# Suction-side pool cleaner for above-ground pools

**Who and why**
- Owners of above-ground pools want the floor cleaned without a robot or a second pump.
- We supply a chain of pool shops that sells under its own label and reopens the price every season. This is a low-priced product, and unit cost wins or loses the contract.
- Volume: 50,000 a year.

**What it must do**
- Hang on the pool's suction hose, move over the floor by itself and send dirt up the hose.
- Run on the filter pump alone, at 4 to 6 m³/h. At 5 m³/h it may take 0.14 bar.
- Travel at least 1.5 m/min.
- Sink, stand upright and start without help, and work its way along walls.
- Pick up sand, and debris up to 7 mm thick. Whatever enters, up to a 15 mm ball, must reach the hose.

**What it must fit**
- Pool hose of 32 mm bore, and hose cuffs of 38 mm bore. Hoses are up to 10 m long and are sold separately.
- No more than 700 mm long, 450 mm wide and 600 mm high, for the shelf and for shallow pools.
- No more than 1.5 kg dry.

**What it must survive**
- Suction of 0.8 bar when its inlet is blocked.
- A straight pull of 60 N as the hose is taken off.
- Chlorinated water and summers in the sun.
- It runs on a thin vinyl liner: no metal or sharp edge may touch it.

**Ownership**
- Owners replace the parts that wear and clear blockages at home, with a screwdriver or a coin at most.
- Spares must be few and cheap.

**Open**
- Materials, processes and suppliers are the designer's choice.

**Design reasoning**

**A kick from moving water**

At 5 m³/h, 1.39 litres pass each second, and at 0.14 bar that is 19 W. Power is not the problem. The problem is turning it into steps while 15 mm debris goes through the same passage.

A turbine with gears would walk well, but every twig would meet its wheel, and it adds shafts and bearings to a low-priced product. A valve that suddenly shuts a moving column of water needs only one moving part. With a single tube, though, it would stop the whole hose: 10 m of 32 mm bore holds 8 kg of water. So I use two tubes and a loose flapper that shuts them in turn. One is always open, the hose keeps flowing, and only the short column in the shut tube stops.

The kick is density × tube length × flow, so the bore drops out. With tubes 235 mm long it is 1000 × 0.235 × 0.00139 = 0.33 N·s at 5 m³/h, and 0.26 N·s at 4. Length sets the kick, and the size limit caps the length: 350 mm tubes would make the cleaner 703 mm long. The bore is settled by debris and loss. A 30 mm PVC tube with a 1.5 mm wall leaves 27 mm, where the water runs at 2.4 m/s. A 24 mm bore would lose 1.6 times as much.

The tubes lean at 45°. The stopped column tugs the body up along them, so 0.71 of the kick pushes it the way they lean and 0.71 lifts the sole while it does so. At 60° only half would push, and at 30° only half would lift.

**The valve and its body**

The flapper is a TPU wedge of 25° between two seats 50° apart, which gives a 25° swing. Its ports are about 26 mm wide, and 40 mm from the pivot the open side is 17 mm wide, enough for the 15 mm ball. A steel pin would need holes and a seal. Instead the round nose rocks in the notch where the seats meet, and two cradles on the inlet cover hold its stubs up. The inlet sits 3 mm off centre, so that the flow favours one side at the start.

The valve body and the tube sockets are two mouldings, since the sockets draw at 45° and the chamber at 71°. The foot therefore has the chamber, both seats and the skirt's flange, and the head straddles it with the sockets. Both are ASA, which stands sun and takes solvent cement. A tenon centres the joint.

**Holding the floor without sticking to it**

The skirt is polyether TPU of 90 Shore A, 380 mm across. At 430 mm its area, and so the suction force that each kick must overcome, would grow by 28 %. The web is 2.3 mm thick. Flutes 2.9 mm high at the rim admit sand and water, and would cut through that web, so each of the 120 runs under a fin. Twenty-four studs, 4 mm high, keep the dome off the floor when suction draws it down, and six 8 mm holes limit that suction. I estimate a hold-down force of 35 to 80 N over the flow range.

The body turns inside the skirt's hub with 0.4 mm of radial and 0.6 mm of vertical play, so the hose can steer it without dragging the skirt round. Under the foot lies a soft pad on eight treads. The arches between them are 8.5 mm high and about 28 mm wide.

**Top end: hose, walls and staying upright**

The tubes meet in a 100 mm ASA sphere, whose chamber is wider than its openings and must be moulded in halves. A seam across the swivel's seal would leak, so the outlet is a separate unbroken HDPE ring trapped between the halves. It holds the seal's seat, the nut's thread and the bumper's bearing. A collar snaps round the sphere's split tube sockets.

The spigot turns between two PET washers under a hand-turned nut. Its tip is 33 mm for the 32 mm hose, and ribs of 39 mm take the 38 mm cuff.

A PP hoop 253 mm wide reaches the wall first and turns on the outlet ring. The float at its upper end displaces about 167 cm³ and weighs about 47 g, so it lifts 1.2 N, or 0.9 N once water has seeped in round its foam core. On a 164.5 mm arm at 45°, that rights the hoop with 0.11 to 0.14 N·m when it lies on its side. The same lift tilts the hub with about 0.14 N·m. Across 56 mm that presses 2.5 N on each side, and at a friction of 0.2 it costs only 0.03 N·m. A weight hangs on the lower spoke, and a 50 g steel ballast under the lower tube trims the rest. The ballast's soft tail also meets the skirt if the cleaner tips over that way.

**Fifty thousand a year**

Nearly everything is injection moulded, with walls of about 2 to 3 mm. The tubes are extruded and sawn, the washers die-cut, the two steel weights cold-headed and the foam core moulded. There are no screws, metal springs, rolling bearings or rubber seals to buy, and no cables. The hose is the only line.

Assembly starts with the foot. The head is cemented on, and the ballast is bonded in with its tail. The skirt goes on from below, then the foot ring snaps over the neck. Flapper, inlet cover and pad follow. Separately, the sphere is welded round the outlet ring, then takes its collar and tubes, and this stem is cemented into the head. Hoop, washer, spigot, washer and nut follow from above, and float and weight come last.

For service the pad peels off, a screwdriver presses the cover's three catches through their windows, and the flapper drops out. A blocked tube is rodded from the foot or the neck. The cemented body does not come apart, which saves cost. But its valve seats and outlet ring wear too, and owners can't replace them. Their life must be tested, and the buyer asked whether a whole body may be the spare.

**Check against the brief**

- Size: met, at about 622 × 380 × 505 mm with the float on top, against 700 × 450 × 600. As the hoop turns, the length reaches 659 mm and the width 391 mm.
- Mass: met by estimate, about 1.2 kg of the 1.5 allowed.
- Hose sizes: met, with 1 mm of grip on each.
- 15 mm ball: passes as drawn, but not yet shown for moulded parts. With the flapper on its upper seat, only about 15.6 mm stays open between its end and the inlet's edge. Three mouldings' tolerances can use up that 0.6 mm, so the edge must move back before release. The smallest round bore is 27 mm.
- 7 mm debris: the 8.5 mm arches pass it, but the soft rim must ride over it first, and so must the dome, which suction draws down to 4 mm at the studs. To be tested; if debris jams there, the studs must grow past 7 mm.
- 60 N pull: met. The nut's thread bears on about 174 mm², 0.34 MPa, and the outlet ring's flange shears at under 0.2 MPa, while HDPE yields above 20.
- 0.8 bar: tubes (0.08 × 15 / 1.5) and sphere (0.08 × 50 / 5) see 0.8 MPa. The inlet cover is the weak place. With a leaf over its opening, its 1.8 mm side walls take about 11 N·mm on each mm of length, roughly 20 MPa (6 × 11 / 1.8²), and PP yields near 30, but creeps while a blockage lasts. The walls must grow before release, to 2.4 mm for 11 MPa, and then be tested.
- 0.14 bar at 5 m³/h, and 1.5 m/min: to be tested. Speed depends on how the kick compares with the hold-down force.
- Sinking and standing: I estimate 40 to 65 g under water, acting within 45 mm of the axis, on treads that bear out to about 58 mm, or 54 between two of them. The margin is thin and shifts as the float takes in water. To be tested, and the steel weights resized if it tips.
- Starting unaided, working along walls and picking up sand: to be tested from 4 to 6 m³/h.
- Liner: met as drawn. No metal can touch it, as all steel is enclosed, and only TPU touches the floor. On the walls, square rims or coin slots on the float's two cups would rub it. So the rims are rounded to 0.8 mm and have no slots. Instead the band between them is sunk 1.4 mm, which leaves a groove 2.4 mm wide, and a coin twisted in it bears on the 0.6 mm of flat rim below the round. Whether that is enough to part the cups is to be tested.
- Sun and chlorine: ASA suits both. Polyether TPU, PP, HDPE, PVC and PET need stabilised grades and an exposure test.
- Home service: met for flapper, cover, pad and blockages. A worn skirt must stretch 15 % to pass the foot ring, which is a hard pull. To be tested; if hands can't manage it, the foot ring must be made to unclip.
- Cost and spares: the spares are few, mainly skirt, flapper and pad, but nothing is costed. Moulds, pieces and assembly must be priced at 50,000 a year.

One weakness lies outside these targets. If someone lifts the dry cleaner by the hoop's low edge, 11.8 N acts 115 mm from the hub. One 6.6 mm spoke alone would see 48 MPa, more than PP bears. I leave that spoke's root solid, and the rim and the other spokes share the load, but how much isn't worked out. So the root must be thickened before release, and tested: at 8.4 mm it would see 23 MPa. The tubes are the proper handle.

design.py (build123d, millimetres) builds the pieces and their assembly, and ends with product, the parts list, where each made piece names the folder of its shop programs. Its other words: bodies: what moves as one, the first standing still; joins: how the copies of a body hold; joints: a tree, each at 0 in the pose drawn; holds_by: the pair that keeps a setting, or hand, or load; stops: copies that meet at the end of a range; order: each copy with the way it comes from, and how far; show: about six seconds of the product at work; slack: loose by nature, but captive; yearly: how many are made in a year; spec: the ratings, loads, sizes and flows of such a product; lead: screwed in along its way. Part 1 of 2:

FILE: design.py
"""Derby suction-side pool cleaner: a loose flapper shuts two leaning tubes in turn, and the water hammer walks it along."""

from functools import cache
from math import cos, radians, sin, sqrt, tan

from build123d import *


DRAFT, BORE_DRAFT = 1, 0.6
PLAY = 0.2  # clearance of small moulded faces
RUN, END_PLAY = 0.4, 0.6  # on the radius of a large journal, and along a stack of several mouldings
BARB, LATCH = 0.6, 0.25  # height of snap beads and barbs, and how far they pass their catch
LEAD_IN = 0.8  # chamfer on the steel weights
GLUE = 0.2  # room for cement on a diameter
RIB_DRAFT = 0.5

# The stem: its z runs up the middle of the two tubes, and its x points toward the float
SLOPE = 45
STEM_HEIGHT = 36
TUBE_D, TUBE_PITCH = 30, 42.6
TUBE_WALL = 1.5
TUBE_FROM, TUBE_LENGTH = 111, 235
SOCKET_R, SOCKET_EDGE_R = 17.6, 0.8
TUBE_GRIP = 0.1  # the head's tapered sockets are this much tight at their bottoms, so that the cement fuses

# Skirt
SKIRT_R, RIM_R, SKIRT_HUB_R, SKIRT_HUB_TOP = 190, 180.5, 60, 17.2
SKIRT_DOME_R, SKIRT_WEB = 1080, 2.3
FINS, FIN_CREST_R, FIN_FLANK = 120, 1.5, 8
FIN_KNEE, FIN_TIP_Z, FIN_DEPTH, FIN_ROOT_R, FIN_ROOT_ARC = (146, 14.6), 10.2, 13, 65, 30
VENTS, VENT_D, VENT_CIRCLE_R = 6, 8, 84
FLUTE_R, FLUTE_H, FLUTE_FROM = 0.9, 2.9, 128  # a flute under each fin lets water and sand in at the rim
STUDS, STUD_R, STUD_H, STUD_CIRCLE_R = 24, 1.5, 4, 124  # under every fifth fin's root; they keep the way from the flutes to the sole open
SKIRT_TURN = 20

# Foot
FLANGE_R, FLANGE_UNDER, FLANGE_TOP, FLANGE_EDGE_R, FLANGE_BLEND = 56.5, 17.6, 21.6, 1.2, 1.5
NECK_R, NECK_END, NECK_BARB_H = 47, 12.4, 1.6
NECK_BORE_R, NECK_FLARE = 42.6, 22
RING_R, RING_RIM_R, RING_RIM_T = 54, 57.5, 1.6
# The sole stands on treads. The arches between them pass what is 8 mm thick, and nearly half of the water sweeps the floor
TREADS, TREAD_W, TREAD_EDGE_R, ARCH_H, SOLE = 8, 11, 2, 8.5, 4.5
PAD_WALL, PAD_LIP = 3.4, 2.8
RING_TOP = NECK_END - PLAY
RING_BORE_R = NECK_R + PLAY / 2 + BARB
PAD_R = RING_RIM_R + PAD_WALL
CUFF_R = NECK_R + PLAY + BARB + 1.7
SKIRT_BORE_R = CUFF_R + RUN

# Head
HEAD_HALF, HEAD_EDGE_R, HEAD_TAPER = 26, 3, 0.6
HEAD_WALL, LEDGE, ROOM_EDGE_R = 2.6, 1, 1
NOSE_AT, NOSE_LEAN, NOSE_BULGE = (42.5, 0, 20), 22.5, 10
APEX, ROOF_SLOPE, BACK_SLOPE = (-69, 111.4), 23.5, 73.5
CORE_SLOPE = 71  # the way in and out of the valve chamber
WINDOW_X, WINDOW_Z, WINDOW_R = (-13, 21), (22.5, 38.5), 6
CATCH_X, CATCH_Z, CATCH_FROM_Y = (29, 37), (11, 14.6), 17.5
BLEED_AT, BLEED_D = (14, 54), 2
HEAD_MOUTH, LUG_R = 133, 2.2
# The sockets are a moulding of their own, since their cores and the chamber's draw at different angles; its seam lies in the crease round the ducts
TENON_X, TENON_W, TENON_TOP, MORTISE_WALL = (-2.5, 4.5), 3.2, 104.8, 1.8
UPPER_PORT, LOWER_PORT, PORT_HALF, PORT_LEAN = (6, 55), (12, 58), 13, 5.6  # their ends are measured from the pivot along the seats
SADDLE_ENDS, LIP_CUT = [(-7.6, 23, 55.2), (9.6, 35.5, 62.4)], (20, 10)  # on roof and back: inner lip, middle and outer tip of each duct, cut back to a blunt land
# Rows of (station, inner edge, outer edge, half width); the edges are measured from the stem's middle
UPPER_DUCT = [(HEAD_MOUTH, 3.7, 38.9, SOCKET_R), (TUBE_FROM, 3.7, 38.7, 17.5), (75, 3.7, 35.2, 16.7), (34, 3.7, 30.2, 14.8)]
LOWER_DUCT = [(HEAD_MOUTH, 3.7, 38.9, SOCKET_R), (TUBE_FROM, 3.7, 38.9, 17.5), (75, 3.7, 37.6, 16.7), (30, 3.7, 32.2, 14.8)]
UPPER_PASSAGE = [(TUBE_FROM, 7.3, 35.3, 14), (75, 7.7, 32.2, 13.4), (28, 8.2, 26.6, 11.6)]
LOWER_PASSAGE = [(TUBE_FROM, 7.3, 35.3, 14), (75, 7.7, 34.6, 13.4), (28, 8.2, 29, 11.6)]
WEB, WEBS, WEB_FIRST, WEB_PITCH, WEB_HALF = 2.2, 3, 106, 9, 16.4
GILLS, GILL_TOP, GILL_END, GILL_PITCH, GILL_T, GILL_HALF, GILL_R, GILL_EDGE_R = 3, 55.5, -90, 10.5, 3.4, 16, 5, 1.2

# Flapper and inlet cover
NOSE_R, FLAPPER_R, FLAPPER_HALF_ANGLE = 3.5, 66, 12.5
FLAPPER_WALL, FLAPPER_PLAY, FLAPPER_CHAMFER = 3.4, 0.4, 1
CHEEK_T, CHEEK_REACH, CRADLE_DROP = 2.4, 49, 2.9  # the cradles hold the flapper's stubs up in the notch
COVER_TOP, COVER_T, COVER_WALL, COVER_DEEP = 19.5, 2.4, 1.8, 4
INLET, INLET_OFFSET, INLET_R = (46, 32), 3, 8  # off centre, so that the flapper starts unaided
CATCH_ANGLE, CATCH_W, CATCH_RAMP = 34, 3.4, (54.2, 56.8)  # the ramp's ends are measured up the nose
CATCH_BARB, WING_ROOT, WING_END, WING_DROP, SLIT = 1, 6, 41, 5, 1.6  # the front barbs sit on two sprung wings
HEEL_SILL, HEEL_WINDOW_H, HEEL_BARB, HEEL_W, HEEL_ARM = 28.5, 4.4, 1.5, 14, 13  # the sprung tongue that latches in the back wall

# Ballast and tail
TAIL_AT, TAIL_R, TAIL_SLEEVE, TAIL_BLEND = (-46.5, 0, 80), 8.4, 34, 1
BALLAST_D, BALLAST_SUNK = 12, 30
GROOVE_AT, GROOVE_W, GROOVE_D = 20, 4, 10.6  # one keys the adhesive and the other the tail
# Rows of (x, z, rise, half thickness, half width), from the mouth of the tail's sleeve
TAIL_BLADE = [(0, 26, 0, 7, 4.2), (-14, 32, 0, 6, 4.2), (-29, 32, 0, 5, 4.6), (-42, 34, 18, 4, 7), (-54, 40, 33, 4, 10.5), (-64, 46.5, 33, 4, 11.5), (-70, 50.4, 33, 3.4, 9), (-72.5, 52, 33, 1.4, 3.5)]
TOES, TOE_T, TOE_BLEND = [((-35, 26), (-43, 20.5), 8), ((-50, 30), (-58, 30), 7)], 7, 2

# Sphere and collar; heights from the sphere's middle
BALL_R, BALL_AT = 50, 398
BALL_WALL, TONGUE, TONGUE_W = 2.5, 1.2, 0.9
DIRECTOR = 0.35  # the ridge on the tongue, which the weld melts away
BALL_MOUTH, BALL_SOCKET_R, BALL_BLEND, BALL_WEB, STEP_R, STEP_TOP = -75.5, 18.3, 2.5, 3.6, 28, 43.5
STEP_UNDER, WAIST_R, ANCHOR_R, ANCHOR_T = 39, 24.6, 27, 2.2  # the shells close on the neck ring's waist, over its lower flange
OUTLET_R, OUTLET_BORE_R, OUTLET_TOP = 25, 17, 65.5
THREAD_LEAD, THREAD_STARTS, THREAD_DEPTH, THREAD_CREST, THREAD_FIRST = 6, 2, 0.75, 0.5, 1.8
KEY_R, KEY_PROUD, KEY_RISE, NOTCHES = 1, 0.7, 1.7, 24  # ribs on the neck ring key it in the sphere and click into the nut
COLLAR_FROM, COLLAR_H, COLLAR_R = -71, 20, 19.5
COLLAR_FINS, COLLAR_FIN, COLLAR_FIN_T, COLLAR_EDGE_R = 3, (56.5, 32), 2.6, 0.8

# Hose swivel
NECK_RING_R, NECK_RING_H = 29, 13.5
NECK_RING_WALL, HUB_SEAT_R, HUB_LAND = 1.8, 27, 3
NUT_R, NUT_TOP_R, NUT_KNEE, NUT_H = 29, 24, 7, 16
NUT_RIBS, NUT_RIB_R = 4, 1.6
WASHER_T, SHOULDER_T, SHOULDER_R = 0.8, 2.4, 23.6
HOSE_SMALL, HOSE_LARGE, HOSE_GRIP = 32, 38, 1  # bores of 1 1/4 and 1 1/2 inch pool hose
SPIGOT_R, SPIGOT_H, SPIGOT_WALL = 17.5, 44.5, 2.2
RIBS, RIB_FIRST, RIB_PITCH, RIB_R = 3, 9.6, 6.6, 2.4
CREST_R, TIP_R, CUFF_TAPER = (HOSE_LARGE + HOSE_GRIP) / 2, (HOSE_SMALL + HOSE_GRIP) / 2, 1.5
JOURNAL_R, CUFF_STOP = 20.6, 0.8  # the journal stands above the nut, and keeps the cuff off it
NUT_FROM = STEP_TOP + NECK_RING_H
THREAD_LENGTH = OUTLET_TOP - NUT_FROM
KEY_CIRCLE_R = OUTLET_R + KEY_PROUD - KEY_R

# Hoop
HOOP_AT, HOOP_D, SPOKE_D, BAR_D = 447.5, 7.2, 6.6, 6.9
HUB_R, HUB_UNDER, HUB_TOP, HUB_EDGE_R = 43.5, -5.5, 6.5, 3
HUB_WALL, HUB_RIB = 2.4, 1.6
ROD_GROOVE_W, ROD_WALL = 2, 4.2  # the rods are cored from the hose's side, down to this wall
FORK_HALF, FORK_R, FORK_SPREAD = 23, 6, 10
FLANK_R, FLANK_SPREAD, CORNER_R, CORNER_TURN = 510, 34.5, 68, 102
SPOKE_ANGLES, BAR_X, BRACE_X, BRACE_SAG = (60, 180, 300), -86, 111, 10

# Float
FLOAT_X, FLOAT_R, FLOAT_HALF, FLOAT_EDGE_R, FLOAT_CROWN, FLOAT_DRAFT = 164.5, 36, 23.5, 12, 1.5, 3
BAND_W, BAND_SUNK, CUP_EDGE_R = 2.4, 1.4, 0.8  # the band lies sunk between the cups' round rims, and a coin twisted in that groove parts them
FLOAT_WALL, BAND_LIP, BAND_WALL = 2, 5, 1.6
BEAD_FLANK = 45  # the back of a cup's bead leans so that it strips off its core, and off the band when it is prised
STUB, STUB_EDGE_R, BEARING_WALL = 6, 2, 1.6  # short enough for the float's round edges to spread the fork
CORE_R, CORE_HALF, CORE_EDGE_R = 31, 20, 10
FLOAT_LEAN = (FLOAT_HALF - BAND_W / 2) * tan(radians(FLOAT_DRAFT))
BEARING_R, BEARING_END = HOOP_D / 2 + PLAY, FLOAT_HALF - STUB - PLAY / 4

# Weight
BOB_R, BOB_HALF, BOB_EDGE_R = 13, 10, 2
STRAP_W, STRAP_T, STRAP_TAPER, STRAP_BLEND, LOOP_R, LOOP_HEIGHT = 11, 2, 2, 4, 7.5, 49
CLASP, CLASP_T = (5, 9), 0.7
SLUG_D, SLUG_HALF, BOB_LIP = 22, 8, 1  # the slug trims the cleaner to stand on its sole under water, with air or water in the float's cups
BOB_DIRECTOR, BOB_DIRECTOR_TIP, BOB_DIRECTOR_ARC = 0.5, 60, 150  # height and angles of the ridges that the ultrasonic weld melts away


def toward(angle):
    """The unit vector in the plane of symmetry that points forward, and down by the angle."""
    return Vector(cos(radians(angle)), 0, -sin(radians(angle)))


STEM = Plane((0, 0, STEM_HEIGHT), x_dir=toward(SLOPE - 90), z_dir=-toward(SLOPE))
NOSE = Plane(NOSE_AT, x_dir=toward(-NOSE_LEAN), z_dir=-toward(90 - NOSE_LEAN))
STEM_SIDE = Plane(STEM.origin, x_dir=STEM.x_dir, z_dir=(0, -1, 0))
CHAMBER_HALF_ANGLE, CHAMBER_SLOPE = (BACK_SLOPE - ROOF_SLOPE) / 2, (BACK_SLOPE + ROOF_SLOPE) / 2
SWING = 2 * (CHAMBER_HALF_ANGLE - FLAPPER_HALF_ANGLE)
NOSE_CURVE_R = (HEAD_HALF**2 + NOSE_BULGE**2) / (2 * NOSE_BULGE)
FAR = 200


def apex(inset):
    """Where the head's roof and back meet when both are set in by the inset."""
    return Vector(APEX[0], 0, APEX[1]) + toward(CHAMBER_SLOPE) * inset / sin(radians(CHAMBER_HALF_ANGLE))


PIVOT = apex(HEAD_WALL + NOSE_R + PLAY)
# Two frames whose z is the way into the valve chamber: at the flapper's pivot, and on the sill of the latch in the back wall
CRADLE = Plane(PIVOT, x_dir=toward(CORE_SLOPE - 90), z_dir=-toward(CORE_SLOPE))
HEEL = Plane(Axis(apex(HEAD_WALL), toward(BACK_SLOPE)).intersect(Plane.XY.offset(HEEL_SILL)), x_dir=CRADLE.x_dir, z_dir=CRADLE.z_dir)


def polygon(*points):
    """A face through the points, in either sense."""
    face = Face(Wire.make_polygon(points))
    return face if face.normal_at().Z > 0 else -face


def turned(profile):
    """The solid that a profile of (radius, height) sweeps about z."""
    with BuildPart() as body:
        with BuildSketch(Plane.XZ):
            add(profile)
        revolve(axis=Axis.Z)
    return body.part


def corners(sketch, *points):
    """The sketch's vertices that lie nearest to the points."""
    return [sketch.vertices().sort_by_distance(p)[0] for p in points]


# Skirt and foot


def dome(lift, inner, outer):
    """An arc of the skirt's dome between two radii, lifted from its lower face."""
    centre = -sqrt(SKIRT_DOME_R**2 - RIM_R**2)
    return Edge.make_three_point_arc(*((r, centre + sqrt((SKIRT_DOME_R + lift) ** 2 - r**2)) for r in (inner, (inner + outer) / 2, outer)))


def under_skirt():
    """All that lies under the skirt: below its hub and web, and below the overhang of its fins."""
    hub, tip, out = RING_TOP + PLAY, FIN_TIP_Z - FIN_CREST_R, SKIRT_R + 30
    with BuildSketch() as section:
        with BuildLine():
            web = dome(0, SKIRT_HUB_R, RIM_R)
            add(web)
            Polyline(web @ 1, (SKIRT_R, tip), (out, tip), (out, -30), (0, -30), (0, hub + 0.5), (SKIRT_BORE_R, hub + 0.5), (SKIRT_BORE_R + 0.5, hub), (RING_RIM_R, hub), web @ 0)
        make_face()
    return turned(section.sketch)


def crest_section(radius, depth):
    """A round crest at the origin, with two flanks that spread below it."""
    with BuildSketch() as section:
        with BuildLine():
            cap = CenterArc((0, -radius), radius, FIN_FLANK, 180 - 2 * FIN_FLANK)
            Polyline(cap @ 1, cap @ 1 + (cap % 1) * depth, cap @ 0 - (cap % 0) * depth, cap @ 0)
        make_face()
    return section.sketch


def skirt_fin():
    """A fin with a round crest that curves up out of the web and runs straight on to its tip."""
    knee = Vector(FIN_KNEE[0], 0, FIN_KNEE[1])
    run = Vector(SKIRT_R, 0, FIN_TIP_Z) - knee
    across = Plane(knee, x_dir=(0, 1, 0), z_dir=run)
    with BuildSketch(across) as section:
        add(crest_section(FIN_CREST_R, FIN_DEPTH))
    with BuildPart() as fin:
        extrude(section.sketch, amount=run.length + 2, dir=run)
        revolve(section.sketch, Axis(knee - across.y_dir * FIN_ROOT_R, (0, -1, 0)), FIN_ROOT_ARC)
        with BuildSketch(Plane.XZ):
            with BuildLine():
                root = dome(SKIRT_WEB / 2, SKIRT_HUB_R, SKIRT_R + 1)
                add(root)
                Polyline(root @ 1, (SKIRT_R + 1, FIN_TIP_Z - 2 * FIN_CREST_R), (SKIRT_R - 2.5, FIN_TIP_Z + FIN_CREST_R), (SKIRT_HUB_R, 3 * FIN_TIP_Z), root @ 0)
            make_face()
        extrude(amount=FIN_DEPTH, both=True, mode=Mode.INTERSECT)
    return fin.part


def skirt_flute():
    """A round-topped channel under a fin, which is deepest at the rim and runs out in the dome."""
    mouth = Vector(RIM_R, 0, FLUTE_H)
    root = dome(0, FLUTE_FROM, RIM_R) @ 0
    run = mouth - Vector(root.X, 0, root.Y - PLAY)
    with BuildSketch(Plane(mouth - run, x_dir=(0, 1, 0), z_dir=run)) as section:
        add(crest_section(FLUTE_R, FLUTE_H))
    with BuildPart() as flute:
        extrude(section.sketch, amount=run.length + 2 * FLUTE_H, dir=run)
    return flute.part


def skirt_stud():
    """A round-ended stud under the dome, which lands on the floor when suction draws the dome down."""
    root = dome(0, STUD_CIRCLE_R, RIM_R) @ 0
    with BuildSketch() as section:
        with Locations((0, root.Y - STUD_H)):
            add(crest_section(STUD_R, STUD_H), rotation=180)
        split(bisect_by=Plane.YZ)
    return turned(section.sketch)


@cache
def make_skirt():
    fin, flute, stud = skirt_fin(), skirt_flute(), skirt_stud()
    with BuildPart() as skirt:
        with BuildSketch(Plane.XZ):
            with BuildLine():
                top = dome(SKIRT_WEB, SKIRT_HUB_R, SKIRT_R + 2)
                add(top)
                Polyline(top @ 1, (SKIRT_R + 2, -5), (SKIRT_BORE_R, -5), (SKIRT_BORE_R, RING_TOP + PLAY + 0.5), (SKIRT_BORE_R + 0.1, SKIRT_HUB_TOP), (SKIRT_HUB_R - 0.6, SKIRT_HUB_TOP), top @ 0)
            make_face()
        revolve(axis=Axis.Z)
        with PolarLocations(VENT_CIRCLE_R, VENTS):
            Hole(VENT_D / 2)
        with PolarLocations(0, FINS, 180 / FINS):
            add(fin, clean=False)
        add(under_skirt(), clean=False, mode=Mode.SUBTRACT)
        with PolarLocations(0, FINS, 180 / FINS):
            add(flute, clean=False, mode=Mode.SUBTRACT)
        with PolarLocations(STUD_CIRCLE_R, STUDS, 180 / FINS):
            add(stud, clean=False)
    return skirt.part


def make_foot_ring():
    """The skirt's lower flange and bearing. Its bead is the narrowest place of its bore, and so no undercut."""
    bore, catch, top, rim = NECK_R + PLAY / 2, NECK_END + NECK_BARB_H + LATCH, FLANGE_UNDER, ARCH_H + RING_RIM_T
    with BuildPart() as ring:
        with BuildSketch(Plane.XZ):
            Polygon(
                (RING_BORE_R + 0.1, ARCH_H), (RING_RIM_R - 0.8, ARCH_H), (RING_RIM_R, ARCH_H + 0.8), (RING_RIM_R - 0.02, rim), (RING_R + 0.1, rim),
                (RING_R, RING_TOP), (CUFF_R, RING_TOP), (CUFF_R - 0.1, top - 0.4), (CUFF_R - 0.5, top),
                (bore + 0.7, top), (bore + 0.05, top - 1.5), (bore, catch + 0.2), (RING_BORE_R, catch),
                align=None,
            )
        revolve(axis=Axis.Z)
    return ring.part


def tread_outline(inset):
    """A tread of the sole, round at both ends so that it turns stones aside into the arches."""
    inner = RING_BORE_R - PAD_WALL
    with BuildSketch() as outline, Locations(((inner + PAD_R) / 2, 0)):
        SlotOverall(PAD_R - inner - PLAY - 2 * inset, TREAD_W - 2 * inset)
    return outline.sketch


def tread_pockets():
    with BuildPart() as pockets:
        with BuildSketch(Plane.XY.offset(ARCH_H)), PolarLocations(0, TREADS):
            add(tread_outline(PAD_WALL + PLAY))
        extrude(amount=SOLE - ARCH_H, taper=2 * DRAFT)
    return pockets.part


def over_arches(low, high):
    """The sectors between the treads, from one height to another."""
    with BuildPart() as sectors:
        with BuildSketch(Plane.XY.offset(low)):
            Circle(RING_RIM_R + PAD_WALL / 2)
            Circle(RING_R, mode=Mode.SUBTRACT)
            with PolarLocations(RING_R, TREADS):
                Rectangle(4 * PAD_WALL, TREAD_W + 1, mode=Mode.SUBTRACT)
        extrude(amount=high - low)
    return sectors.part


def make_foot_pad():
    """Soft treads between two hoops. The outer hoop is stretched over the foot ring's rim, and hooks it with a square lip over each arch."""
    top, rim, lip = RING_TOP - PLAY, ARCH_H + RING_RIM_T + PLAY / 4, RING_RIM_R - PAD_LIP
    inner = RING_BORE_R - PAD_WALL
    with BuildPart() as tread:
        extrude(Plane.XY.offset(ARCH_H) * tread_outline(0), amount=-ARCH_H, taper=2 * DRAFT)
        fillet(tread.faces().sort_by(Axis.Z)[0].edges(), TREAD_EDGE_R)
    hooks = turned(polygon((lip, rim), (RING_RIM_R + 1, rim), (RING_RIM_R + 1, top), (lip + 1, top), (lip, top - 1)))
    with BuildPart() as pad:
        add(hooks)
        add(over_arches(ARCH_H, RING_TOP), mode=Mode.INTERSECT)
        with BuildSketch(Plane.XZ):
            add(polygon((RING_RIM_R, ARCH_H), (PAD_R, ARCH_H), (PAD_R - 0.1, top - 1), (PAD_R - 1.1, top), (RING_RIM_R + 0.06, top)))
            add(polygon((inner, ARCH_H), (RING_BORE_R, ARCH_H), (RING_BORE_R - 0.1, top - 1), (RING_BORE_R - 0.7, top - 0.4), (inner + 0.1, top - 0.4)))
        revolve(axis=Axis.Z)
        with PolarLocations(0, TREADS):
            add(tread.part)
        add(tread_pockets(), mode=Mode.SUBTRACT)
    return pad.part


# Head


def head_body(inset, side_inset, floor, crown=0):
    """The head's wedge with its bulging nose, set in from the outer faces and cut off below at the floor."""
    tip, below = apex(inset), 40
    with BuildPart() as body:
        with BuildSketch(Plane.XZ) as side:
            rear = tip + toward(BACK_SLOPE) * (tip.Z - floor) / sin(radians(BACK_SLOPE))
            front = tip + toward(ROOF_SLOPE) * (tip.Z - floor) / sin(radians(ROOF_SLOPE))
            Polygon(*((p.X, p.Z) for p in (tip, rear, front)), align=None)
            fillet(corners(side, (tip.X, tip.Z)), NOSE_R + PLAY)
        extrude(amount=HEAD_HALF + 2, both=True, taper=crown)
        spread = below * tan(radians(HEAD_TAPER))
        with BuildSketch(NOSE.offset(-below)):
            with Locations((-NOSE_CURVE_R, 0)):
                Circle(NOSE_CURVE_R - inset + spread)
                Rectangle(FAR, FAR, align=(Align.MAX, Align.CENTER))
            Rectangle(1.5 * FAR, 2 * (HEAD_HALF - side_inset + spread), mode=Mode.INTERSECT)
        extrude(amount=FAR, taper=HEAD_TAPER, mode=Mode.INTERSECT)
    return body.part


def flank_edges(part):
    """The edges round both side faces of a head body, except those on its floor."""
    low = part.bounding_box().min.Z + 0.6
    sides = [f for f in part.faces().filter_by(GeomType.PLANE) if abs(f.normal_at().Y) > 0.99]
    return [e for f in sides for e in f.edges() if e.bounding_box().max.Z > low]


@cache
def head_skin():
    with BuildPart() as skin:
        add(head_body(0, 0, FLANGE_UNDER + 1, crown=DRAFT))
        brow = [e for e in skin.edges() if e.center().X > 0 and e.bounding_box().min.Z > WINDOW_Z[1]]
        fillet(flank_edges(skin.part) + brow, HEAD_EDGE_R)
    return skin.part


@cache
def head_hollow(inset, side_inset):
    """The room within the head's walls, running out below the foot."""
    with BuildPart() as hollow:
        add(head_body(inset, side_inset, 0))
        fillet(flank_edges(hollow.part), ROOM_EDGE_R)
    return hollow.part


@cache
def foot_room():
    """The valve chamber, the wider seat of the inlet cover under it, and the flared bore of the neck."""
    with BuildPart() as room:
        add(head_hollow(HEAD_WALL, HEAD_WALL))
        split(bisect_by=STEM.offset(COVER_TOP), keep=Keep.BOTTOM)
        add(head_hollow(HEAD_WALL, HEAD_WALL + LEDGE))
        flare = FLANGE_UNDER * tan(radians(NECK_FLARE))
        Cone(NECK_BORE_R + flare, NECK_BORE_R, FLANGE_UNDER, align=(Align.CENTER, Align.CENTER, Align.MIN))
    return room.part


def seat_plane(slope, side):
    """The flapper's seat on the roof (1) or the back (-1): x runs away from the pivot, and z out through the wall."""
    outward = toward(slope - side * 90)
    return Plane(PIVOT + outward * (NOSE_R + PLAY), x_dir=toward(slope), z_dir=outward)


def upper_port():
    """An oval through the roof, square to the seat beside the notch and leaning with the flow at its far end."""
    near, far = UPPER_PORT
    with BuildPart() as port:
        for depth in (-0.2, HEAD_WALL + 1):
            lean = PORT_LEAN * depth / HEAD_WALL
            with BuildSketch(seat_plane(ROOF_SLOPE, 1).offset(depth)), Locations(((near + far - lean) / 2, 0)):
                Ellipse((far - lean - near) / 2, PORT_HALF - depth * tan(radians(2 * DRAFT)))
        loft(ruled=True)
    return port.part


def back_openings(reach=2 * HEAD_WALL):
    """The lower port, and under it the window for the inlet cover's latch."""
    near, far = LOWER_PORT
    middle = seat_plane(BACK_SLOPE, -1).from_local_coords(((near + far) / 2, 0))
    with BuildPart() as openings:
        for depth in (-1.5, reach):
            grow = depth * tan(radians(2 * DRAFT))
            with BuildSketch(Plane(middle, x_dir=HEEL.z_dir, z_dir=-HEEL.x_dir).offset(depth)):
                Ellipse((far - near) / 2 + grow, PORT_HALF + grow)
        loft(ruled=True)
        with BuildSketch(Plane(HEEL.origin, x_dir=HEEL.z_dir, z_dir=-HEEL.x_dir).offset(-0.5)):
            Rectangle(HEEL_WINDOW_H, HEEL_W + 1, align=(Align.MIN, Align.CENTER))
        extrude(amount=reach, taper=-RIB_DRAFT)
    return openings.part


def tenon(play):
    """The foot's tenon, which stands on its apex and centres the head's saddle."""
    length = 18
    with BuildPart() as peg:
        with BuildSketch(STEM.offset(TENON_TOP + play - length)), Locations((sum(TENON_X) / 2, 0)):
            RectangleRounded(TENON_X[1] - TENON_X[0] + 2 * play, TENON_W + 2 * play, 0.8 + play)
        extrude(amount=length, taper=DRAFT)
        chamfer(peg.faces().sort_by(Axis(STEM.origin, STEM.z_dir))[-1].edges(), 0.4)
    return peg.part


def duct(rows, side, ruled=False):
    """A loft of ovals along the stem, on its upper (1) or lower (-1) side."""
    with BuildPart() as body:
        for station, inner, outer, half in rows:
            with BuildSketch(STEM.offset(station)), Locations((side * (inner + outer) / 2, 0)):
                add(Face(Wire(Edge.make_circle(1).transform_geometry(Matrix([[-side * (outer - inner) / 2, 0, 0, 0], [0, -side * half, 0, 0], [0, 0, 1, 0]])))))
        loft(ruled=ruled)
    return body.part


def tube_seat():
    """A solvent-cement socket for the 30 mm tube, tapered after ASTM D2466: it grips the tube before the shoulder stops it."""
    r, depth = (TUBE_D - TUBE_GRIP) / 2, HEAD_MOUTH - TUBE_FROM
    mouth = r + depth * tan(radians(RIB_DRAFT))
    return turned(polygon((0, 0), (r, 0), (mouth, depth - 0.5), (mouth + 0.5, depth), (mouth + 0.6, depth + 2 * LUG_R), (0, depth + 2 * LUG_R)))


def ballast_r(z):
    """The ballast's radius at a distance from its middle: it tapers to both ends, and so fits its drafted pocket either way round."""
    return BALLAST_D / 2 - abs(z) * tan(radians(BORE_DRAFT))


def ballast_pocket():
    """The head's pocket for the ballast, down from its chamfered mouth at z = 0."""
    return turned(polygon((0, 0), (BALLAST_D / 2 + 0.5, 0), (ballast_r(0.4) + GLUE / 2, -0.4), (ballast_r(BALLAST_SUNK) + GLUE / 2, -BALLAST_SUNK), (0, -BALLAST_SUNK)))


@cache
def head_bores():
    """The two tube sockets with their passages, and the ballast's pocket."""
    with BuildPart() as bores:
        add([duct(UPPER_PASSAGE, 1, ruled=True), duct(LOWER_PASSAGE, -1, ruled=True)])
        seat = tube_seat()
        with Locations(STEM.offset(TUBE_FROM)), GridLocations(TUBE_PITCH, 0, 2, 1):
            add(seat)
        pocket = ballast_pocket()
        with Locations(STEM), Locations(TAIL_AT):
            add(pocket)
    return bores.part


def saddle_planes():
    return [seat_plane(slope, side).offset(HEAD_WALL) for slope, side in ((ROOF_SLOPE, 1), (BACK_SLOPE, -1))]


def saddle_lips():
    """What is cut from the inner lip of each duct, where it would run out to a feather edge."""
    with BuildPart() as cuts:
        for plane, (lip, _, _) in zip(saddle_planes(), SADDLE_ENDS):
            with BuildSketch(plane.offset(-1)), Locations((lip + LIP_CUT[0], 0)):
                Ellipse(*LIP_CUT)
                Rectangle(FAR, FAR, align=(Align.MIN, Align.CENTER), mode=Mode.SUBTRACT)
            extrude(amount=1 + HEAD_WALL)
    return cuts.part


def drafted_plate(outline, thickness, edge_r=0):
    """A plate about z = 0 that thins to both sides of y = 0, as the two mould halves draw it."""
    half = outline.bounding_box().max.Y + 1
    thin, thick = (thickness / 2 + side * half * tan(radians(BORE_DRAFT)) for side in (-1, 1))
    with BuildPart() as plate:
        with BuildSketch():
            add(outline)
        extrude(amount=thickness, both=True)
        with BuildSketch(Plane.YZ):
            Polygon((-half, -thick), (half, -thin), (half, thin), (-half, thick), align=None)
        extrude(amount=FAR, both=True, mode=Mode.INTERSECT)
        if edge_r:
            fillet(plate.edges().filter_by(Axis.Z, reverse=True), edge_r)
        split(bisect_by=Plane.XZ, keep=Keep.BOTTOM)
        mirror(about=Plane.XZ)
    return plate.part


def foot_flange():
    """The skirt's upper flange, and the neck with the bead that the foot ring snaps over."""
    bead = NECK_END + NECK_BARB_H
    neck = turned(polygon((0, NECK_END), (NECK_R - 0.1, NECK_END), (NECK_R + BARB, NECK_END + 1), (NECK_R + BARB, bead - 0.2), (NECK_R, bead), (NECK_R, FLANGE_UNDER + 1), (0, FLANGE_UNDER + 1)))
    with BuildSketch() as outline:
        Circle(FLANGE_R)
    plate = drafted_plate(outline.sketch, FLANGE_TOP - FLANGE_UNDER, FLANGE_EDGE_R)
    with BuildPart() as flange:
        with Locations((0, 0, (FLANGE_TOP + FLANGE_UNDER) / 2)):
            add(plate)
        add(neck)
    return flange.part


def ballast_casing(end):
    """The round casing of the ballast, from its mouth at z = 0 to its blunt end."""
    with BuildSketch() as section:
        add(polygon((0, 0), (TAIL_R, 0), (TAIL_R, end), (0, end)))
        fillet(corners(section, (TAIL_R, end)), 4)
    return turned(section.sketch)


def gill(length):
    with BuildSketch() as outline:
        Rectangle(length, 2 * GILL_HALF, align=(Align.MIN, Align.CENTER))
        fillet(outline.vertices().group_by(Axis.X)[0], GILL_R)
    return drafted_plate(outline.sketch, GILL_T, GILL_EDGE_R)


def web():
    with BuildSketch() as outline:
        Rectangle(TUBE_PITCH - 4, 2 * WEB_HALF)
    return drafted_plate(outline.sketch, WEB)


@cache
def make_foot():
    """The valve body: one shell with the skirt's flange, both seats and all three catches of the inlet cover."""
    with BuildPart() as foot:
        add([head_skin(), foot_flange()])
        fillet([e for e in foot.edges(Select.NEW) if abs(e.center().Z - FLANGE_TOP) < 1], FLANGE_BLEND)
        add(tenon(0))
        add([foot_room(), upper_port(), back_openings()], mode=Mode.SUBTRACT)

        # On both sides: the inlet window, a bleed hole and the window for the cover's barb
        for side in (1, -1):
            with BuildSketch(Plane.XZ.offset(side * CATCH_FROM_Y)) as openings:
                with Locations((WINDOW_X[0], WINDOW_Z[0])):
                    Rectangle(WINDOW_X[1] - WINDOW_X[0], WINDOW_Z[1] - WINDOW_Z[0], align=Align.MIN)
                fillet(openings.vertices().group_by(Axis.Y)[-1], WINDOW_R)
                with Locations(BLEED_AT):
                    Circle(BLEED_D / 2 - 0.1)
            with BuildSketch(STEM_SIDE.offset(side * CATCH_FROM_Y)), Locations((CATCH_X[0], CATCH_Z[0])):
                Rectangle(CATCH_X[1] - CATCH_X[0], CATCH_Z[1] - CATCH_Z[0], align=Align.MIN)
            extrude(amount=side * 10, taper=-DRAFT, mode=Mode.SUBTRACT)
    return foot.part


@cache
def make_head():
    """The two tube sockets, whose ducts straddle the foot's roof and back like a saddle."""
    with BuildPart() as head:
        add([duct(UPPER_DUCT, 1), duct(LOWER_DUCT, -1)])
        fillet(head.edges().group_by(Axis(STEM.origin, STEM.z_dir))[-1], SOCKET_EDGE_R)
        for plane, (_, middle, tip) in zip(saddle_planes(), SADDLE_ENDS):
            with BuildSketch(plane), Locations((middle, 0)):
                Rectangle(FAR, FAR, align=(Align.MIN, Align.CENTER))
                Ellipse(tip - middle, SOCKET_R, mode=Mode.SUBTRACT)
            extrude(amount=HEAD_WALL, both=True, mode=Mode.SUBTRACT)

        # Webs that tie the sockets together, and a thumb lug on each side of their mouths
        with BuildSketch(STEM_SIDE), Locations((0, HEAD_MOUTH - 0.5)):
            Rectangle(12, 60, align=(Align.CENTER, Align.MAX))
        extrude(amount=WEB / 2, both=True)
        with BuildSketch(STEM_SIDE), Locations((0, WEB_FIRST)):  # the mortise's boss
            Rectangle(12, 30, align=(Align.CENTER, Align.MAX))
        extrude(amount=TENON_W / 2 + MORTISE_WALL, both=True)
        plate = web()
        with Locations(*(STEM.offset(WEB_FIRST + k * WEB_PITCH) for k in range(WEBS))):
            add(plate)
        with Locations(STEM.offset(HEAD_MOUTH - 0.4)), GridLocations(TUBE_PITCH, TUBE_D / 2 + SOCKET_R - 0.4, 2, 2):
            Cylinder(LUG_R, SOCKET_R - TUBE_D / 2, rotation=(90, 0, 0))

        # The ballast's boss under the lower socket, braced to the back by three gills
        boss = ballast_casing(-BALLAST_SUNK - HEAD_WALL)
        with Locations(STEM), Locations(TAIL_AT):
            add(boss)
        with BuildSketch(STEM_SIDE), Locations((TAIL_AT[0], TAIL_AT[2] - 1)):
            Rectangle(2 * TAIL_R, BALLAST_SUNK, align=(Align.MIN, Align.MAX))
        extrude(amount=WEB / 2, both=True)
        for k in range(GILLS):
            plate = gill(44 - 7 * k)
            with Locations((GILL_END + k * GILL_PITCH, 0, GILL_TOP - k * GILL_PITCH)):
                add(plate)

        add([head_skin(), tenon(GLUE / 2), head_bores()], mode=Mode.SUBTRACT)
        add(saddle_lips(), mode=Mode.SUBTRACT)
    return head.part


def chamber_half_width():
    """Half the valve chamber's width at the pivot."""
    return HEAD_HALF - HEAD_WALL - LEDGE - NOSE.to_local_coords(PIVOT).Z * tan(radians(HEAD_TAPER))


def cheek_gap(drop):
    """Half the gap between the inlet cover's cheeks, at a distance under the pivot: they thicken toward their roots."""
    return chamber_half_width() - PLAY - CHEEK_T - drop * tan(radians(RIB_DRAFT))


def flapper_outline(inset, corner_r):
    tip = (NOSE_R - inset) / sin(radians(FLAPPER_HALF_ANGLE))
    spread = 2 * FLAPPER_R * tan(radians(FLAPPER_HALF_ANGLE))
    with BuildSketch() as wedge:
        Polygon((-tip, 0), (2 * FLAPPER_R - tip, -spread), (2 * FLAPPER_R - tip, spread), align=None)
        Circle(FLAPPER_R - inset, mode=Mode.INTERSECT)
        fillet(wedge.vertices().sort_by(Axis.X)[0], corner_r if inset else NOSE_R)
        fillet(corners(wedge, (FLAPPER_R, -spread / 2), (FLAPPER_R, spread / 2)), corner_r)
    return wedge.sketch


@cache
def make_flapper():
    """A hollow wedge whose round nose runs on as a stub at each side."""
    near, far = (cheek_gap(along) - FLAPPER_PLAY for along in (-2 * NOSE_R, FLAPPER_R + 1))
    outline, pocket = flapper_outline(0, FLAPPER_CHAMFER + 0.6), flapper_outline(FLAPPER_WALL, 1.4)
    r, end = NOSE_R - PLAY, chamber_half_width() - FLAPPER_PLAY
    stub = turned(polygon((0, far - 2), (r, far - 2), (r - 0.05, end - 0.4), (r - 0.4, end), (0, end)))
    with BuildPart() as flapper:
        extrude(outline, amount=near + 1, taper=RIB_DRAFT)
        with BuildSketch(Plane.XZ):
            Polygon((-2 * NOSE_R, near), (FLAPPER_R + 1, far), (FLAPPER_R + 1, FAR), (-2 * NOSE_R, FAR), align=None)
        extrude(amount=FLAPPER_R, both=True, mode=Mode.SUBTRACT)
        chamfer(flapper.faces().sort_by(Axis.Z)[-1].edges(), FLAPPER_CHAMFER)
        extrude(Pos(0, 0, FLAPPER_WALL / 2) * pocket, amount=near, taper=-BORE_DRAFT, mode=Mode.SUBTRACT)
        add(stub)
        mirror(about=Plane.XY)
    return flapper.part


def cover_parting():
    """All that lies below the lower edge of the inlet cover's walls."""
    catch = CATCH_Z[0] + END_PLAY
    with BuildPart() as below:
        with BuildSketch(STEM_SIDE):
            Polygon((-FAR, -FAR), (FAR, -FAR), (FAR, catch - WING_DROP), (CATCH_X[1] - 1.5, catch - WING_DROP), (CATCH_X[1] - 3, catch), (22, catch), (10, COVER_DEEP), (-FAR, COVER_DEEP), align=None)
        with BuildSketch(Plane.XZ), Locations((0, RING_TOP)):
            Rectangle(2 * FAR, FAR, align=(Align.CENTER, Align.MAX))
        extrude(amount=FAR, both=True)
    return below.part


def heel_x(inset, z):
    """Where a face that is set in from the back wall lies at a height over the latch's sill."""
    return inset + z * tan(radians(BACK_SLOPE - CORE_SLOPE))


def heel_prism(half_width, *points):
    """A profile in the latch's frame, drawn out to both sides."""
    with BuildPart() as prism:
        with BuildSketch(Plane(HEEL.origin, x_dir=HEEL.x_dir, z_dir=(0, -1, 0))):
            add(polygon(*points))
        extrude(amount=half_width, both=True)
    return prism.part


@cache
def cover_room():
    """The hollow under the inlet cover's plate, the inlet through it, and the slits that the wings and the tongue spring into."""
    wall = HEAD_WALL + PLAY + COVER_WALL
    low, high, give = -HEEL_ARM, HEEL_WINDOW_H, PLAY + COVER_WALL + 2 * HEEL_BARB
    with BuildPart() as slits:
        with BuildSketch(NOSE.offset(CATCH_RAMP[0] - 3 * WING_DROP)), Locations((-NOSE_CURVE_R, 0)):
            inside = NOSE_CURVE_R - wall - CATCH_RAMP[0] * tan(radians(HEAD_TAPER))
            Circle(inside + PLAY)
            Circle(inside - SLIT - PLAY, mode=Mode.SUBTRACT)
            Rectangle(FAR, FAR, align=(Align.MIN, Align.CENTER), mode=Mode.INTERSECT)
            Rectangle(FAR, 2 * WING_ROOT, mode=Mode.SUBTRACT)
            with PolarLocations(inside + 2, 2, -WING_END, 2 * WING_END, endpoint=True):
                Rectangle(8, 4)
        extrude(amount=30, taper=BORE_DRAFT)
    with BuildPart() as room:
        add(head_hollow(wall, wall))
        split(bisect_by=STEM.offset(COVER_TOP - COVER_T), keep=Keep.BOTTOM)
        with BuildSketch(STEM.offset(COVER_TOP - COVER_T - 0.01)), Locations((INLET_OFFSET, 0)):
            RectangleRounded(*INLET, INLET_R)
        extrude(amount=COVER_T + 1, taper=22)
        add(slits.part)
        add(heel_prism(HEEL_W / 2 + SLIT, (heel_x(PLAY + COVER_WALL, low), low), (give + 0.3, low), (give, high), (heel_x(PLAY + COVER_WALL, high), high)))
    return room.part


def heel_gap():
    """The notch in the inlet cover's heel in which its tongue stands."""
    low, high, inner = -HEEL_ARM, HEEL_WINDOW_H, PLAY + COVER_WALL
    return heel_prism(HEEL_W / 2 + SLIT, (-FAR, low - FAR * tan(radians(DRAFT))), (heel_x(inner, low), low), (heel_x(inner, high), high), (-FAR, high))


def cover_cheeks():
    """Two side plates that line the valve chamber, guide the cover and end in cradles for the flapper's stubs."""
    with BuildPart() as cheeks:
        add(head_hollow(HEAD_WALL + PLAY, HEAD_WALL + LEDGE + PLAY))
        split(bisect_by=STEM.offset(COVER_TOP - 1), keep=Keep.TOP)
        with BuildSketch(Plane(PIVOT, x_dir=(0, 1, 0), z_dir=CRADLE.x_dir)):
            add(polygon(*((side * cheek_gap(drop), -drop) for side, drop in ((1, -FAR), (1, FAR), (-1, FAR), (-1, -FAR)))))
        with BuildSketch(Plane(PIVOT, x_dir=CRADLE.x_dir, z_dir=(0, -1, 0))):
            add(polygon((-FAR, -CRADLE_DROP), (0, -CRADLE_DROP), (0, 0), (CHEEK_REACH - 1, 0), (CHEEK_REACH + 1, -2 * CHEEK_REACH), (FAR, -FAR), (FAR, FAR), (-FAR, FAR)))
            Circle(NOSE_R)
        extrude(amount=FAR, both=True, mode=Mode.SUBTRACT)
    return cheeks.part


@cache
def make_inlet_cover():
    inset, (low, high) = HEAD_WALL + PLAY, CATCH_RAMP
    wall = NOSE_CURVE_R - inset - low * tan(radians(HEAD_TAPER))
    root, top, inner = -HEEL_ARM - 1, HEEL_WINDOW_H - END_PLAY, PLAY + COVER_WALL
    tongue = heel_prism(
        HEEL_W / 2, (heel_x(PLAY, root), root), (heel_x(inner, root), root), (heel_x(inner, top), top), (heel_x(PLAY, top), top),
        (-HEEL_BARB, PLAY + 0.6), (-HEEL_BARB, PLAY), (heel_x(PLAY, PLAY), PLAY),
    )
    with BuildPart() as cover:
        add(head_hollow(inset, inset))
        split(bisect_by=STEM.offset(COVER_TOP), keep=Keep.BOTTOM)
        add(cover_cheeks())
        for angle in (CATCH_ANGLE, -CATCH_ANGLE):
            radial = Plane(NOSE.location * Pos(-NOSE_CURVE_R, 0) * Rot(Z=angle) * Rot(X=90))
            with BuildSketch(radial):
                Polygon((wall - 1, low - 6), (wall + PLAY + CATCH_BARB, low - 6), (wall + PLAY + CATCH_BARB, low), (wall, high), (wall - 1, high), align=None)
            extrude(amount=CATCH_W / 2, both=True)
        add([cover_parting(), cover_room(), heel_gap()], mode=Mode.SUBTRACT)
        add(tongue)
    return cover.part


# Tail and ballast


def ballast_blank():
    """The headed ballast as rows of (radius, height), from one end of its axis round to the other."""
    shoulder = BALLAST_SUNK - LEAD_IN
    end = [(ballast_r(shoulder), shoulder), (ballast_r(shoulder) - LEAD_IN, BALLAST_SUNK), (0, BALLAST_SUNK)]
    return [(r, -z) for r, z in reversed(end)] + [(ballast_r(0), 0)] + end


def make_ballast():
    with BuildPart() as ballast:
        with BuildSketch(Plane.XZ):
            add(polygon(*ballast_blank()))
            with Locations((GROOVE_D / 2, GROOVE_AT), (GROOVE_D / 2, -GROOVE_AT)):
                Rectangle(BALLAST_D, GROOVE_W, align=(Align.MIN, Align.CENTER), mode=Mode.SUBTRACT)
        revolve(axis=Axis.Z)
    return ballast.part


@cache
def make_tail():
    """A soft blade with two toes, moulded over the upper half of the ballast."""
    ballast = make_ballast()
    with BuildPart() as tail:
        for x, z, rise, thick, wide in TAIL_BLADE:
            with BuildSketch(Plane((x, 0, z), x_dir=(sin(radians(rise)), 0, cos(radians(rise))), z_dir=-toward(rise))):
                add(Face(Wire(Edge.make_circle(1).transform_geometry(Matrix([[thick, 0, 0, 0], [0, wide, 0, 0], [0, 0, 1, 0]])))))
        loft()
        add(ballast_casing(TAIL_SLEEVE))
        fillet(tail.edges(Select.NEW), TAIL_BLEND)
        for root, tip, radius in TOES:
            with BuildPart(mode=Mode.PRIVATE) as toe:
                with BuildSketch(Plane.XZ):
                    SlotCenterPoint((Vector(root) + Vector(tip)) / 2, tip, 2 * radius)
                extrude(amount=TOE_T / 2, both=True)
                fillet(toe.edges().filter_by(Axis.Y, reverse=True), TOE_T / 2 - 0.3)
            add(toe.part)
            fillet(tail.edges(Select.NEW), TOE_BLEND)
        # A saddle against the lower socket keeps the tail from turning
        with Locations((-TUBE_PITCH / 2 - TAIL_AT[0], 0)):
            Cylinder(SOCKET_R + PLAY, FAR, mode=Mode.SUBTRACT)
        add(ballast, mode=Mode.SUBTRACT)
    return tail.part


# Tubes, sphere and collar


def make_tube():
    with BuildPart() as tube:
        with BuildSketch():
            Circle(TUBE_D / 2)
            Circle(TUBE_D / 2 - TUBE_WALL, mode=Mode.SUBTRACT)
        extrude(amount=TUBE_LENGTH)
    return tube.part


def ball_room():
    """The waterway through the sphere: two tube sockets, the junction chamber, and the lip that holds the neck ring."""
    r, stop = (TUBE_D + GLUE) / 2, TUBE_FROM + TUBE_LENGTH - BALL_AT
    bore, throat, inside = TUBE_D / 2 - TUBE_WALL, WAIST_R + PLAY / 2, -BALL_R / 3
    socket = turned(polygon((0, -FAR), (r + 0.6, -FAR), (r + 0.6, BALL_MOUTH), (r, BALL_MOUTH + 1), (r, stop), (bore, stop + 0.15), (bore, stop + 2), (r, stop + 3), (r, inside), (0, inside)))
    with BuildPart() as room:
        with BuildSketch(Plane.XZ):
            Circle(BALL_R - BALL_WALL)
            add(polygon((0, -FAR), (FAR, -FAR), (FAR, STEP_UNDER - PLAY), (ANCHOR_R + 1, STEP_UNDER - PLAY), (throat, STEP_UNDER), (0, STEP_UNDER)), mode=Mode.INTERSECT)
            Rectangle(throat, FAR, align=Align.MIN)
        revolve(axis=Axis.Z)
        with GridLocations(TUBE_PITCH, 0, 2, 1):
            add(socket)
        with BuildSketch(Plane.XY.offset(STEP_UNDER - 1)), PolarLocations(WAIST_R, 2, 90):
            Circle(KEY_R + PLAY / 2)
        extrude(amount=STEP_TOP - STEP_UNDER + 2)
    return room.part


def seam_bead(*profile):
    """A profile of (across, depth) swept along the middle of the walls on one side of the sphere's seam, from the outlet and the crotch to the socket's mouth."""
    middle, wall, end = BALL_R - BALL_WALL / 2, ((TUBE_D + GLUE) / 2 + SOCKET_R - PLAY / 2) / 2, BALL_MOUTH + 2
    outer, inner, top = TUBE_PITCH / 2 + wall, TUBE_PITCH / 2 - wall, WAIST_R + 1.2
    with BuildLine(Plane.XZ) as round_ball:
        arc = ThreePointArc((top, sqrt(middle**2 - top**2)), (middle, 0), (outer, -sqrt(middle**2 - outer**2)))
        Line(arc @ 1, (outer, end))
        fillet(round_ball.vertices().sort_by(Axis.Y)[1], BALL_BLEND)
    with BuildLine(Plane.XZ) as crotch:
        FilletPolyline((PLAY, -middle - PLAY), (inner, -middle - PLAY), (inner, end), radius=2)
    with BuildPart() as bead:
        for path in (round_ball.wire(), crotch.wire()):
            with BuildSketch(Plane(path @ 0, x_dir=Vector(0, 1, 0).cross(path % 0), z_dir=path % 0)):
                add(polygon(*profile))
            sweep(path=path)
    return bead.part


def thread(play, arc):
    """The ridges of the nut's thread, grown by the play, from z = 0 through the arc."""
    crest, root = OUTLET_R - THREAD_DEPTH - play, OUTLET_R + 0.35
    near, far = THREAD_CREST / 2 + play / 2, THREAD_CREST / 2 + play / 2 + root - crest
    with BuildPart() as ridge:
        with BuildSketch(Plane.XZ):
            add(polygon((crest, -near), (root, -far), (root, far), (crest, near)))
        sweep(path=Edge.make_helix(THREAD_LEAD, THREAD_LEAD * arc / 360, OUTLET_R), is_frenet=True)
    return [Rot(Z=360 / THREAD_STARTS * k) * ridge.part for k in range(THREAD_STARTS)]


@cache
def make_sphere_shell():
    """One of two like halves: the tongue on one side of its seam meets the groove of the other half."""
    r, collar_top, inside = SOCKET_R - PLAY / 2, COLLAR_FROM + COLLAR_H, -BALL_R / 3
    socket = turned(polygon(
        (0, BALL_MOUTH - 0.8), (r - 0.4, BALL_MOUTH + 0.2), (r + BARB, COLLAR_FROM - 1.5), (r + BARB, COLLAR_FROM - 0.2), (r, COLLAR_FROM - 0.1),
        (r, collar_top + 0.1), (BALL_SOCKET_R, collar_top + 0.2), (BALL_SOCKET_R, inside), (0, inside),
    ))
    step = turned(polygon((0, 0), (STEP_R, 0), (STEP_R, STEP_TOP - 0.2), (WAIST_R, STEP_TOP), (0, STEP_TOP)))
    half, slack = TONGUE_W / 2, PLAY / 2
    tongue = seam_bead((-half, 0.5), (-half, 0), (0.05 - half, -TONGUE), (-DIRECTOR, -TONGUE), (0, -TONGUE - DIRECTOR), (DIRECTOR, -TONGUE), (half - 0.05, -TONGUE), (half, 0), (half, 0.5))
    groove = seam_bead((-half - slack, -0.5), (-half - slack, 0), (0.05 - half - slack, TONGUE), (half + slack - 0.05, TONGUE), (half + slack, 0), (half + slack, -0.5))
    with BuildPart() as shell:
        Sphere(BALL_R, rotation=(0, 0, -90))
        add(step)
        with GridLocations(TUBE_PITCH, 0, 2, 1):
            add(socket)
        ball = shell.faces().filter_by(GeomType.SPHERE)
        fillet([e for e in ball.edges() if e.bounding_box().max.Z < 0], BALL_BLEND)
        with BuildSketch(Plane.XZ), Locations((0, BALL_MOUTH + 0.5)):
            Rectangle(TUBE_PITCH / 2, inside - BALL_MOUTH, align=(Align.CENTER, Align.MIN))
        extrude(amount=BALL_WEB / 2, both=True)
        add(ball_room(), mode=Mode.SUBTRACT)
        split(bisect_by=Plane.XZ, keep=Keep.BOTTOM)
        add(tongue)
        add(mirror(groove, about=Plane.YZ, mode=Mode.PRIVATE), mode=Mode.SUBTRACT)
    return shell.part


def collar_bores():
    """Two bores, and a slot between them for the web of the sphere's sockets."""
    bore = turned(polygon((0, 0), (SOCKET_R, 0), (SOCKET_R + 0.2, COLLAR_H - 0.6), (SOCKET_R + 0.5, COLLAR_H), (0, COLLAR_H)))
    with BuildPart() as bores:
        with BuildSketch():
            Rectangle(TUBE_PITCH, BALL_WEB + 2 * PLAY)
        extrude(amount=COLLAR_H, taper=-BORE_DRAFT)
        with GridLocations(TUBE_PITCH, 0, 2, 1):
            add(bore)
    return bores.part

@cache
def make_collar():
    with BuildSketch() as oval:
        Ellipse(*COLLAR_FIN)
    fin = drafted_plate(oval.sketch, COLLAR_FIN_T, COLLAR_EDGE_R)
    pitch = (COLLAR_H - COLLAR_FIN_T) / (COLLAR_FINS - 1)
    with BuildPart() as collar:
        with BuildSketch(Plane.XY.offset(COLLAR_FIN_T / 2)):
            with GridLocations(TUBE_PITCH, 0, 2, 1):
                Circle(COLLAR_R)
            Rectangle(TUBE_PITCH, BALL_WEB + 2 * WEB)
        extrude(amount=COLLAR_H - COLLAR_FIN_T)
        with Locations(*((0, 0, COLLAR_FIN_T / 2 + k * pitch) for k in range(COLLAR_FINS))):
            add(fin)
        add(collar_bores(), mode=Mode.SUBTRACT)
    return collar.part


# Hose swivel


def neck_ring_bore():
    low, r = STEP_UNDER - ANCHOR_T - STEP_TOP, WAIST_R - NECK_RING_WALL
    top = OUTLET_TOP - STEP_TOP
    return turned(polygon((0, low), (r + 0.6, low), (r, low + 0.6), (r - 0.4, top - 4), (OUTLET_BORE_R + 0.1, top - 2), (OUTLET_BORE_R, top), (0, top)))


@cache
def make_neck_ring():
    """The outlet in one unbroken ring: a waist for the sphere, the hoop's bearing, the nut's thread and the swivel's seat."""
    under, top, flange = STEP_UNDER - STEP_TOP - PLAY / 4, OUTLET_TOP - STEP_TOP, NECK_RING_WALL
    low, land, slope = STEP_UNDER - ANCHOR_T - STEP_TOP, flange + HUB_LAND, 0.15
    with BuildPart() as threaded:
        add(turned(polygon((0, NECK_RING_H), (OUTLET_R, NECK_RING_H), (OUTLET_R, top - 0.8), (OUTLET_R - 0.8, top), (0, top))))
        for turn in (-1, 0, 1):
            with Locations((0, 0, NECK_RING_H + THREAD_FIRST + turn * THREAD_LEAD)):
                add(thread(PLAY, 360), mode=Mode.SUBTRACT)
    with BuildPart() as ring:
        add(turned(polygon(
            (0, low), (ANCHOR_R, low), (ANCHOR_R, under - PLAY), (WAIST_R, under), (WAIST_R, 0), (NECK_RING_R, slope), (NECK_RING_R, flange - slope), (HUB_SEAT_R, flange),
            (HUB_SEAT_R, land), (OUTLET_R, land + 1), (OUTLET_R, NECK_RING_H - HUB_LAND - 2), (HUB_SEAT_R, NECK_RING_H - HUB_LAND - 1), (HUB_SEAT_R, NECK_RING_H - 0.6),
            (HUB_SEAT_R - 0.5, NECK_RING_H - 0.1), (OUTLET_R, NECK_RING_H), (0, NECK_RING_H),
        )))
        add(threaded.part)
        with BuildSketch(Plane.XY.offset(under - 1)), PolarLocations(WAIST_R, 2, 90):
            Circle(KEY_R)
        extrude(amount=2 - under)
        with BuildSketch(Plane.XY.offset(NECK_RING_H - 1)), PolarLocations(KEY_CIRCLE_R, 2, 90):
            Circle(KEY_R)
        extrude(amount=KEY_RISE + 1)
        add(neck_ring_bore(), mode=Mode.SUBTRACT)
    return ring.part


def make_slip_washer():
    with BuildPart() as washer:
        with BuildSketch():
            Circle(SHOULDER_R + PLAY)
            Circle(JOURNAL_R + PLAY, mode=Mode.SUBTRACT)
        extrude(amount=WASHER_T)
    return washer.part


def spigot_bore():
    waist = SPIGOT_R - SPIGOT_WALL
    return turned(polygon((0, 0), (OUTLET_BORE_R + 0.5, 0), (OUTLET_BORE_R, 0.5), (OUTLET_BORE_R - 0.1, 2 * SHOULDER_T), (waist + 0.2, RIB_FIRST), (TIP_R - SPIGOT_WALL, SPIGOT_H), (0, SPIGOT_H)))


def make_spigot():
    """A slightly tapered tip for 32 mm pool hose, and round ribs under it for a 38 mm cuff, which stops on the journal's end."""
    journal, last = NUT_H - THREAD_LENGTH - WASHER_T + CUFF_STOP, RIB_FIRST + (RIBS - 1) * RIB_PITCH
    root = TIP_R + (SPIGOT_H - last) * tan(radians(CUFF_TAPER))
    with BuildPart() as spigot:
        with BuildSketch(Plane.XZ):
            Polygon(
                (0, 0), (SHOULDER_R, 0), (SHOULDER_R, SHOULDER_T - 0.15), (JOURNAL_R, SHOULDER_T), (JOURNAL_R, journal - 0.4), (JOURNAL_R - 0.3, journal - 0.1), (SPIGOT_R, journal + 0.1),
                (SPIGOT_R, last), (root, last), (TIP_R, SPIGOT_H - 0.8), (TIP_R - 0.6, SPIGOT_H - 0.2), (TIP_R - SPIGOT_WALL, SPIGOT_H), (0, SPIGOT_H),
                align=None,
            )
            with Locations(*((CREST_R - RIB_R, RIB_FIRST + k * RIB_PITCH) for k in range(RIBS))):
                Circle(RIB_R)
        revolve(axis=Axis.Z)
        add(spigot_bore(), mode=Mode.SUBTRACT)
    return spigot.part


def make_union_nut():
    hole, recess = JOURNAL_R + RUN, SHOULDER_R + RUN
    lip = THREAD_LENGTH + SHOULDER_T + 2 * WASHER_T + END_PLAY
    rib = turned(polygon((0, 0), (NUT_RIB_R, 0), (NUT_RIB_R - 0.2, NUT_KNEE - 1), (0, NUT_KNEE + 0.5)))
    ridges = thread(0, 270)
    with BuildPart() as nut:
        with BuildSketch(Plane.XZ) as section:
            Polygon(
                (OUTLET_R + 0.6, 0), (NUT_R, 0), (NUT_R - 0.3, NUT_KNEE), (NUT_TOP_R, NUT_H), (hole, NUT_H), (hole + 0.05, lip),
                (recess, lip), (recess + 0.1, THREAD_LENGTH + 0.6), (OUTLET_R + PLAY, THREAD_LENGTH - 0.3), (OUTLET_R + PLAY + 0.1, 0.4),
                align=None,
            )
            fillet(corners(section, (NUT_R, NUT_KNEE), (NUT_TOP_R, NUT_H)), 3)
        revolve(axis=Axis.Z)
        with PolarLocations(NUT_R - 0.5, NUT_RIBS, 45):
            add(rib)
        with BuildSketch(), PolarLocations(KEY_CIRCLE_R, NOTCHES, 90):
            Circle(KEY_R + PLAY)
        extrude(amount=KEY_RISE + LATCH, taper=2 * DRAFT, mode=Mode.SUBTRACT)
        with Locations((0, 0, THREAD_FIRST)):
            add(ridges)
    return nut.part


# Hoop


@cache
def hoop_line():
    """The middle line of the pear-shaped rim, from one stub axle of the float round to the other."""
    with BuildLine() as half:
        stub = Line((FLOAT_X, FLOAT_HALF - STUB), (FLOAT_X, FORK_HALF))
        fork = JernArc(stub @ 1, stub % 1, FORK_R, 90 - FORK_SPREAD)
        flank = JernArc(fork @ 1, fork % 1, FLANK_R, FORK_SPREAD - FLANK_SPREAD)
        corner = JernArc(flank @ 1, flank % 1, CORNER_R, CORNER_TURN)
        mirror(about=Plane.XZ)
        TangentArc(corner @ 1, ((corner @ 1).X, -(corner @ 1).Y), tangent=corner % 1)
    return half.wire()


@cache
def hoop_rods():
    """The middle lines of the rim, the two bars and the spokes, each with its diameter."""
    rim = hoop_line()
    with BuildLine() as spokes:
        for angle in SPOKE_ANGLES:
            way = Vector(1, 0).rotate(Axis.Z, angle)
            IntersectingLine(way * (HUB_R - HUB_WALL + 0.5), way, rim)
    with BuildLine() as bars:
        side = IntersectingLine((BAR_X, 0), (0, 1), rim, mode=Mode.PRIVATE) @ 1
        Line(side, (side.X, -side.Y))
        side = IntersectingLine((BRACE_X, 0), (0, 1), rim, mode=Mode.PRIVATE) @ 1
        ThreePointArc(side, (BRACE_X - BRACE_SAG, 0), (side.X, -side.Y))
    return [(rim, HOOP_D), *((bar, BAR_D) for bar in bars.edges()), *((spoke, SPOKE_D) for spoke in spokes.edges())]


def across_rod(path):
    """The plane square to the start of a rod, with its y toward the hose."""
    return Plane(path @ 0, x_dir=Vector(0, 0, 1).cross(path % 0), z_dir=path % 0)


def cored_spoke(path):
    """The grooved stretch of a spoke. It begins outside the hub, and on the lower spoke at the cross bar: that one's root carries the bumper, and is solid."""
    solid = HUB_WALL if (path @ 1).X > 0 else (path @ 0).X - BAR_X
    return path.trim(solid / path.length, 1)
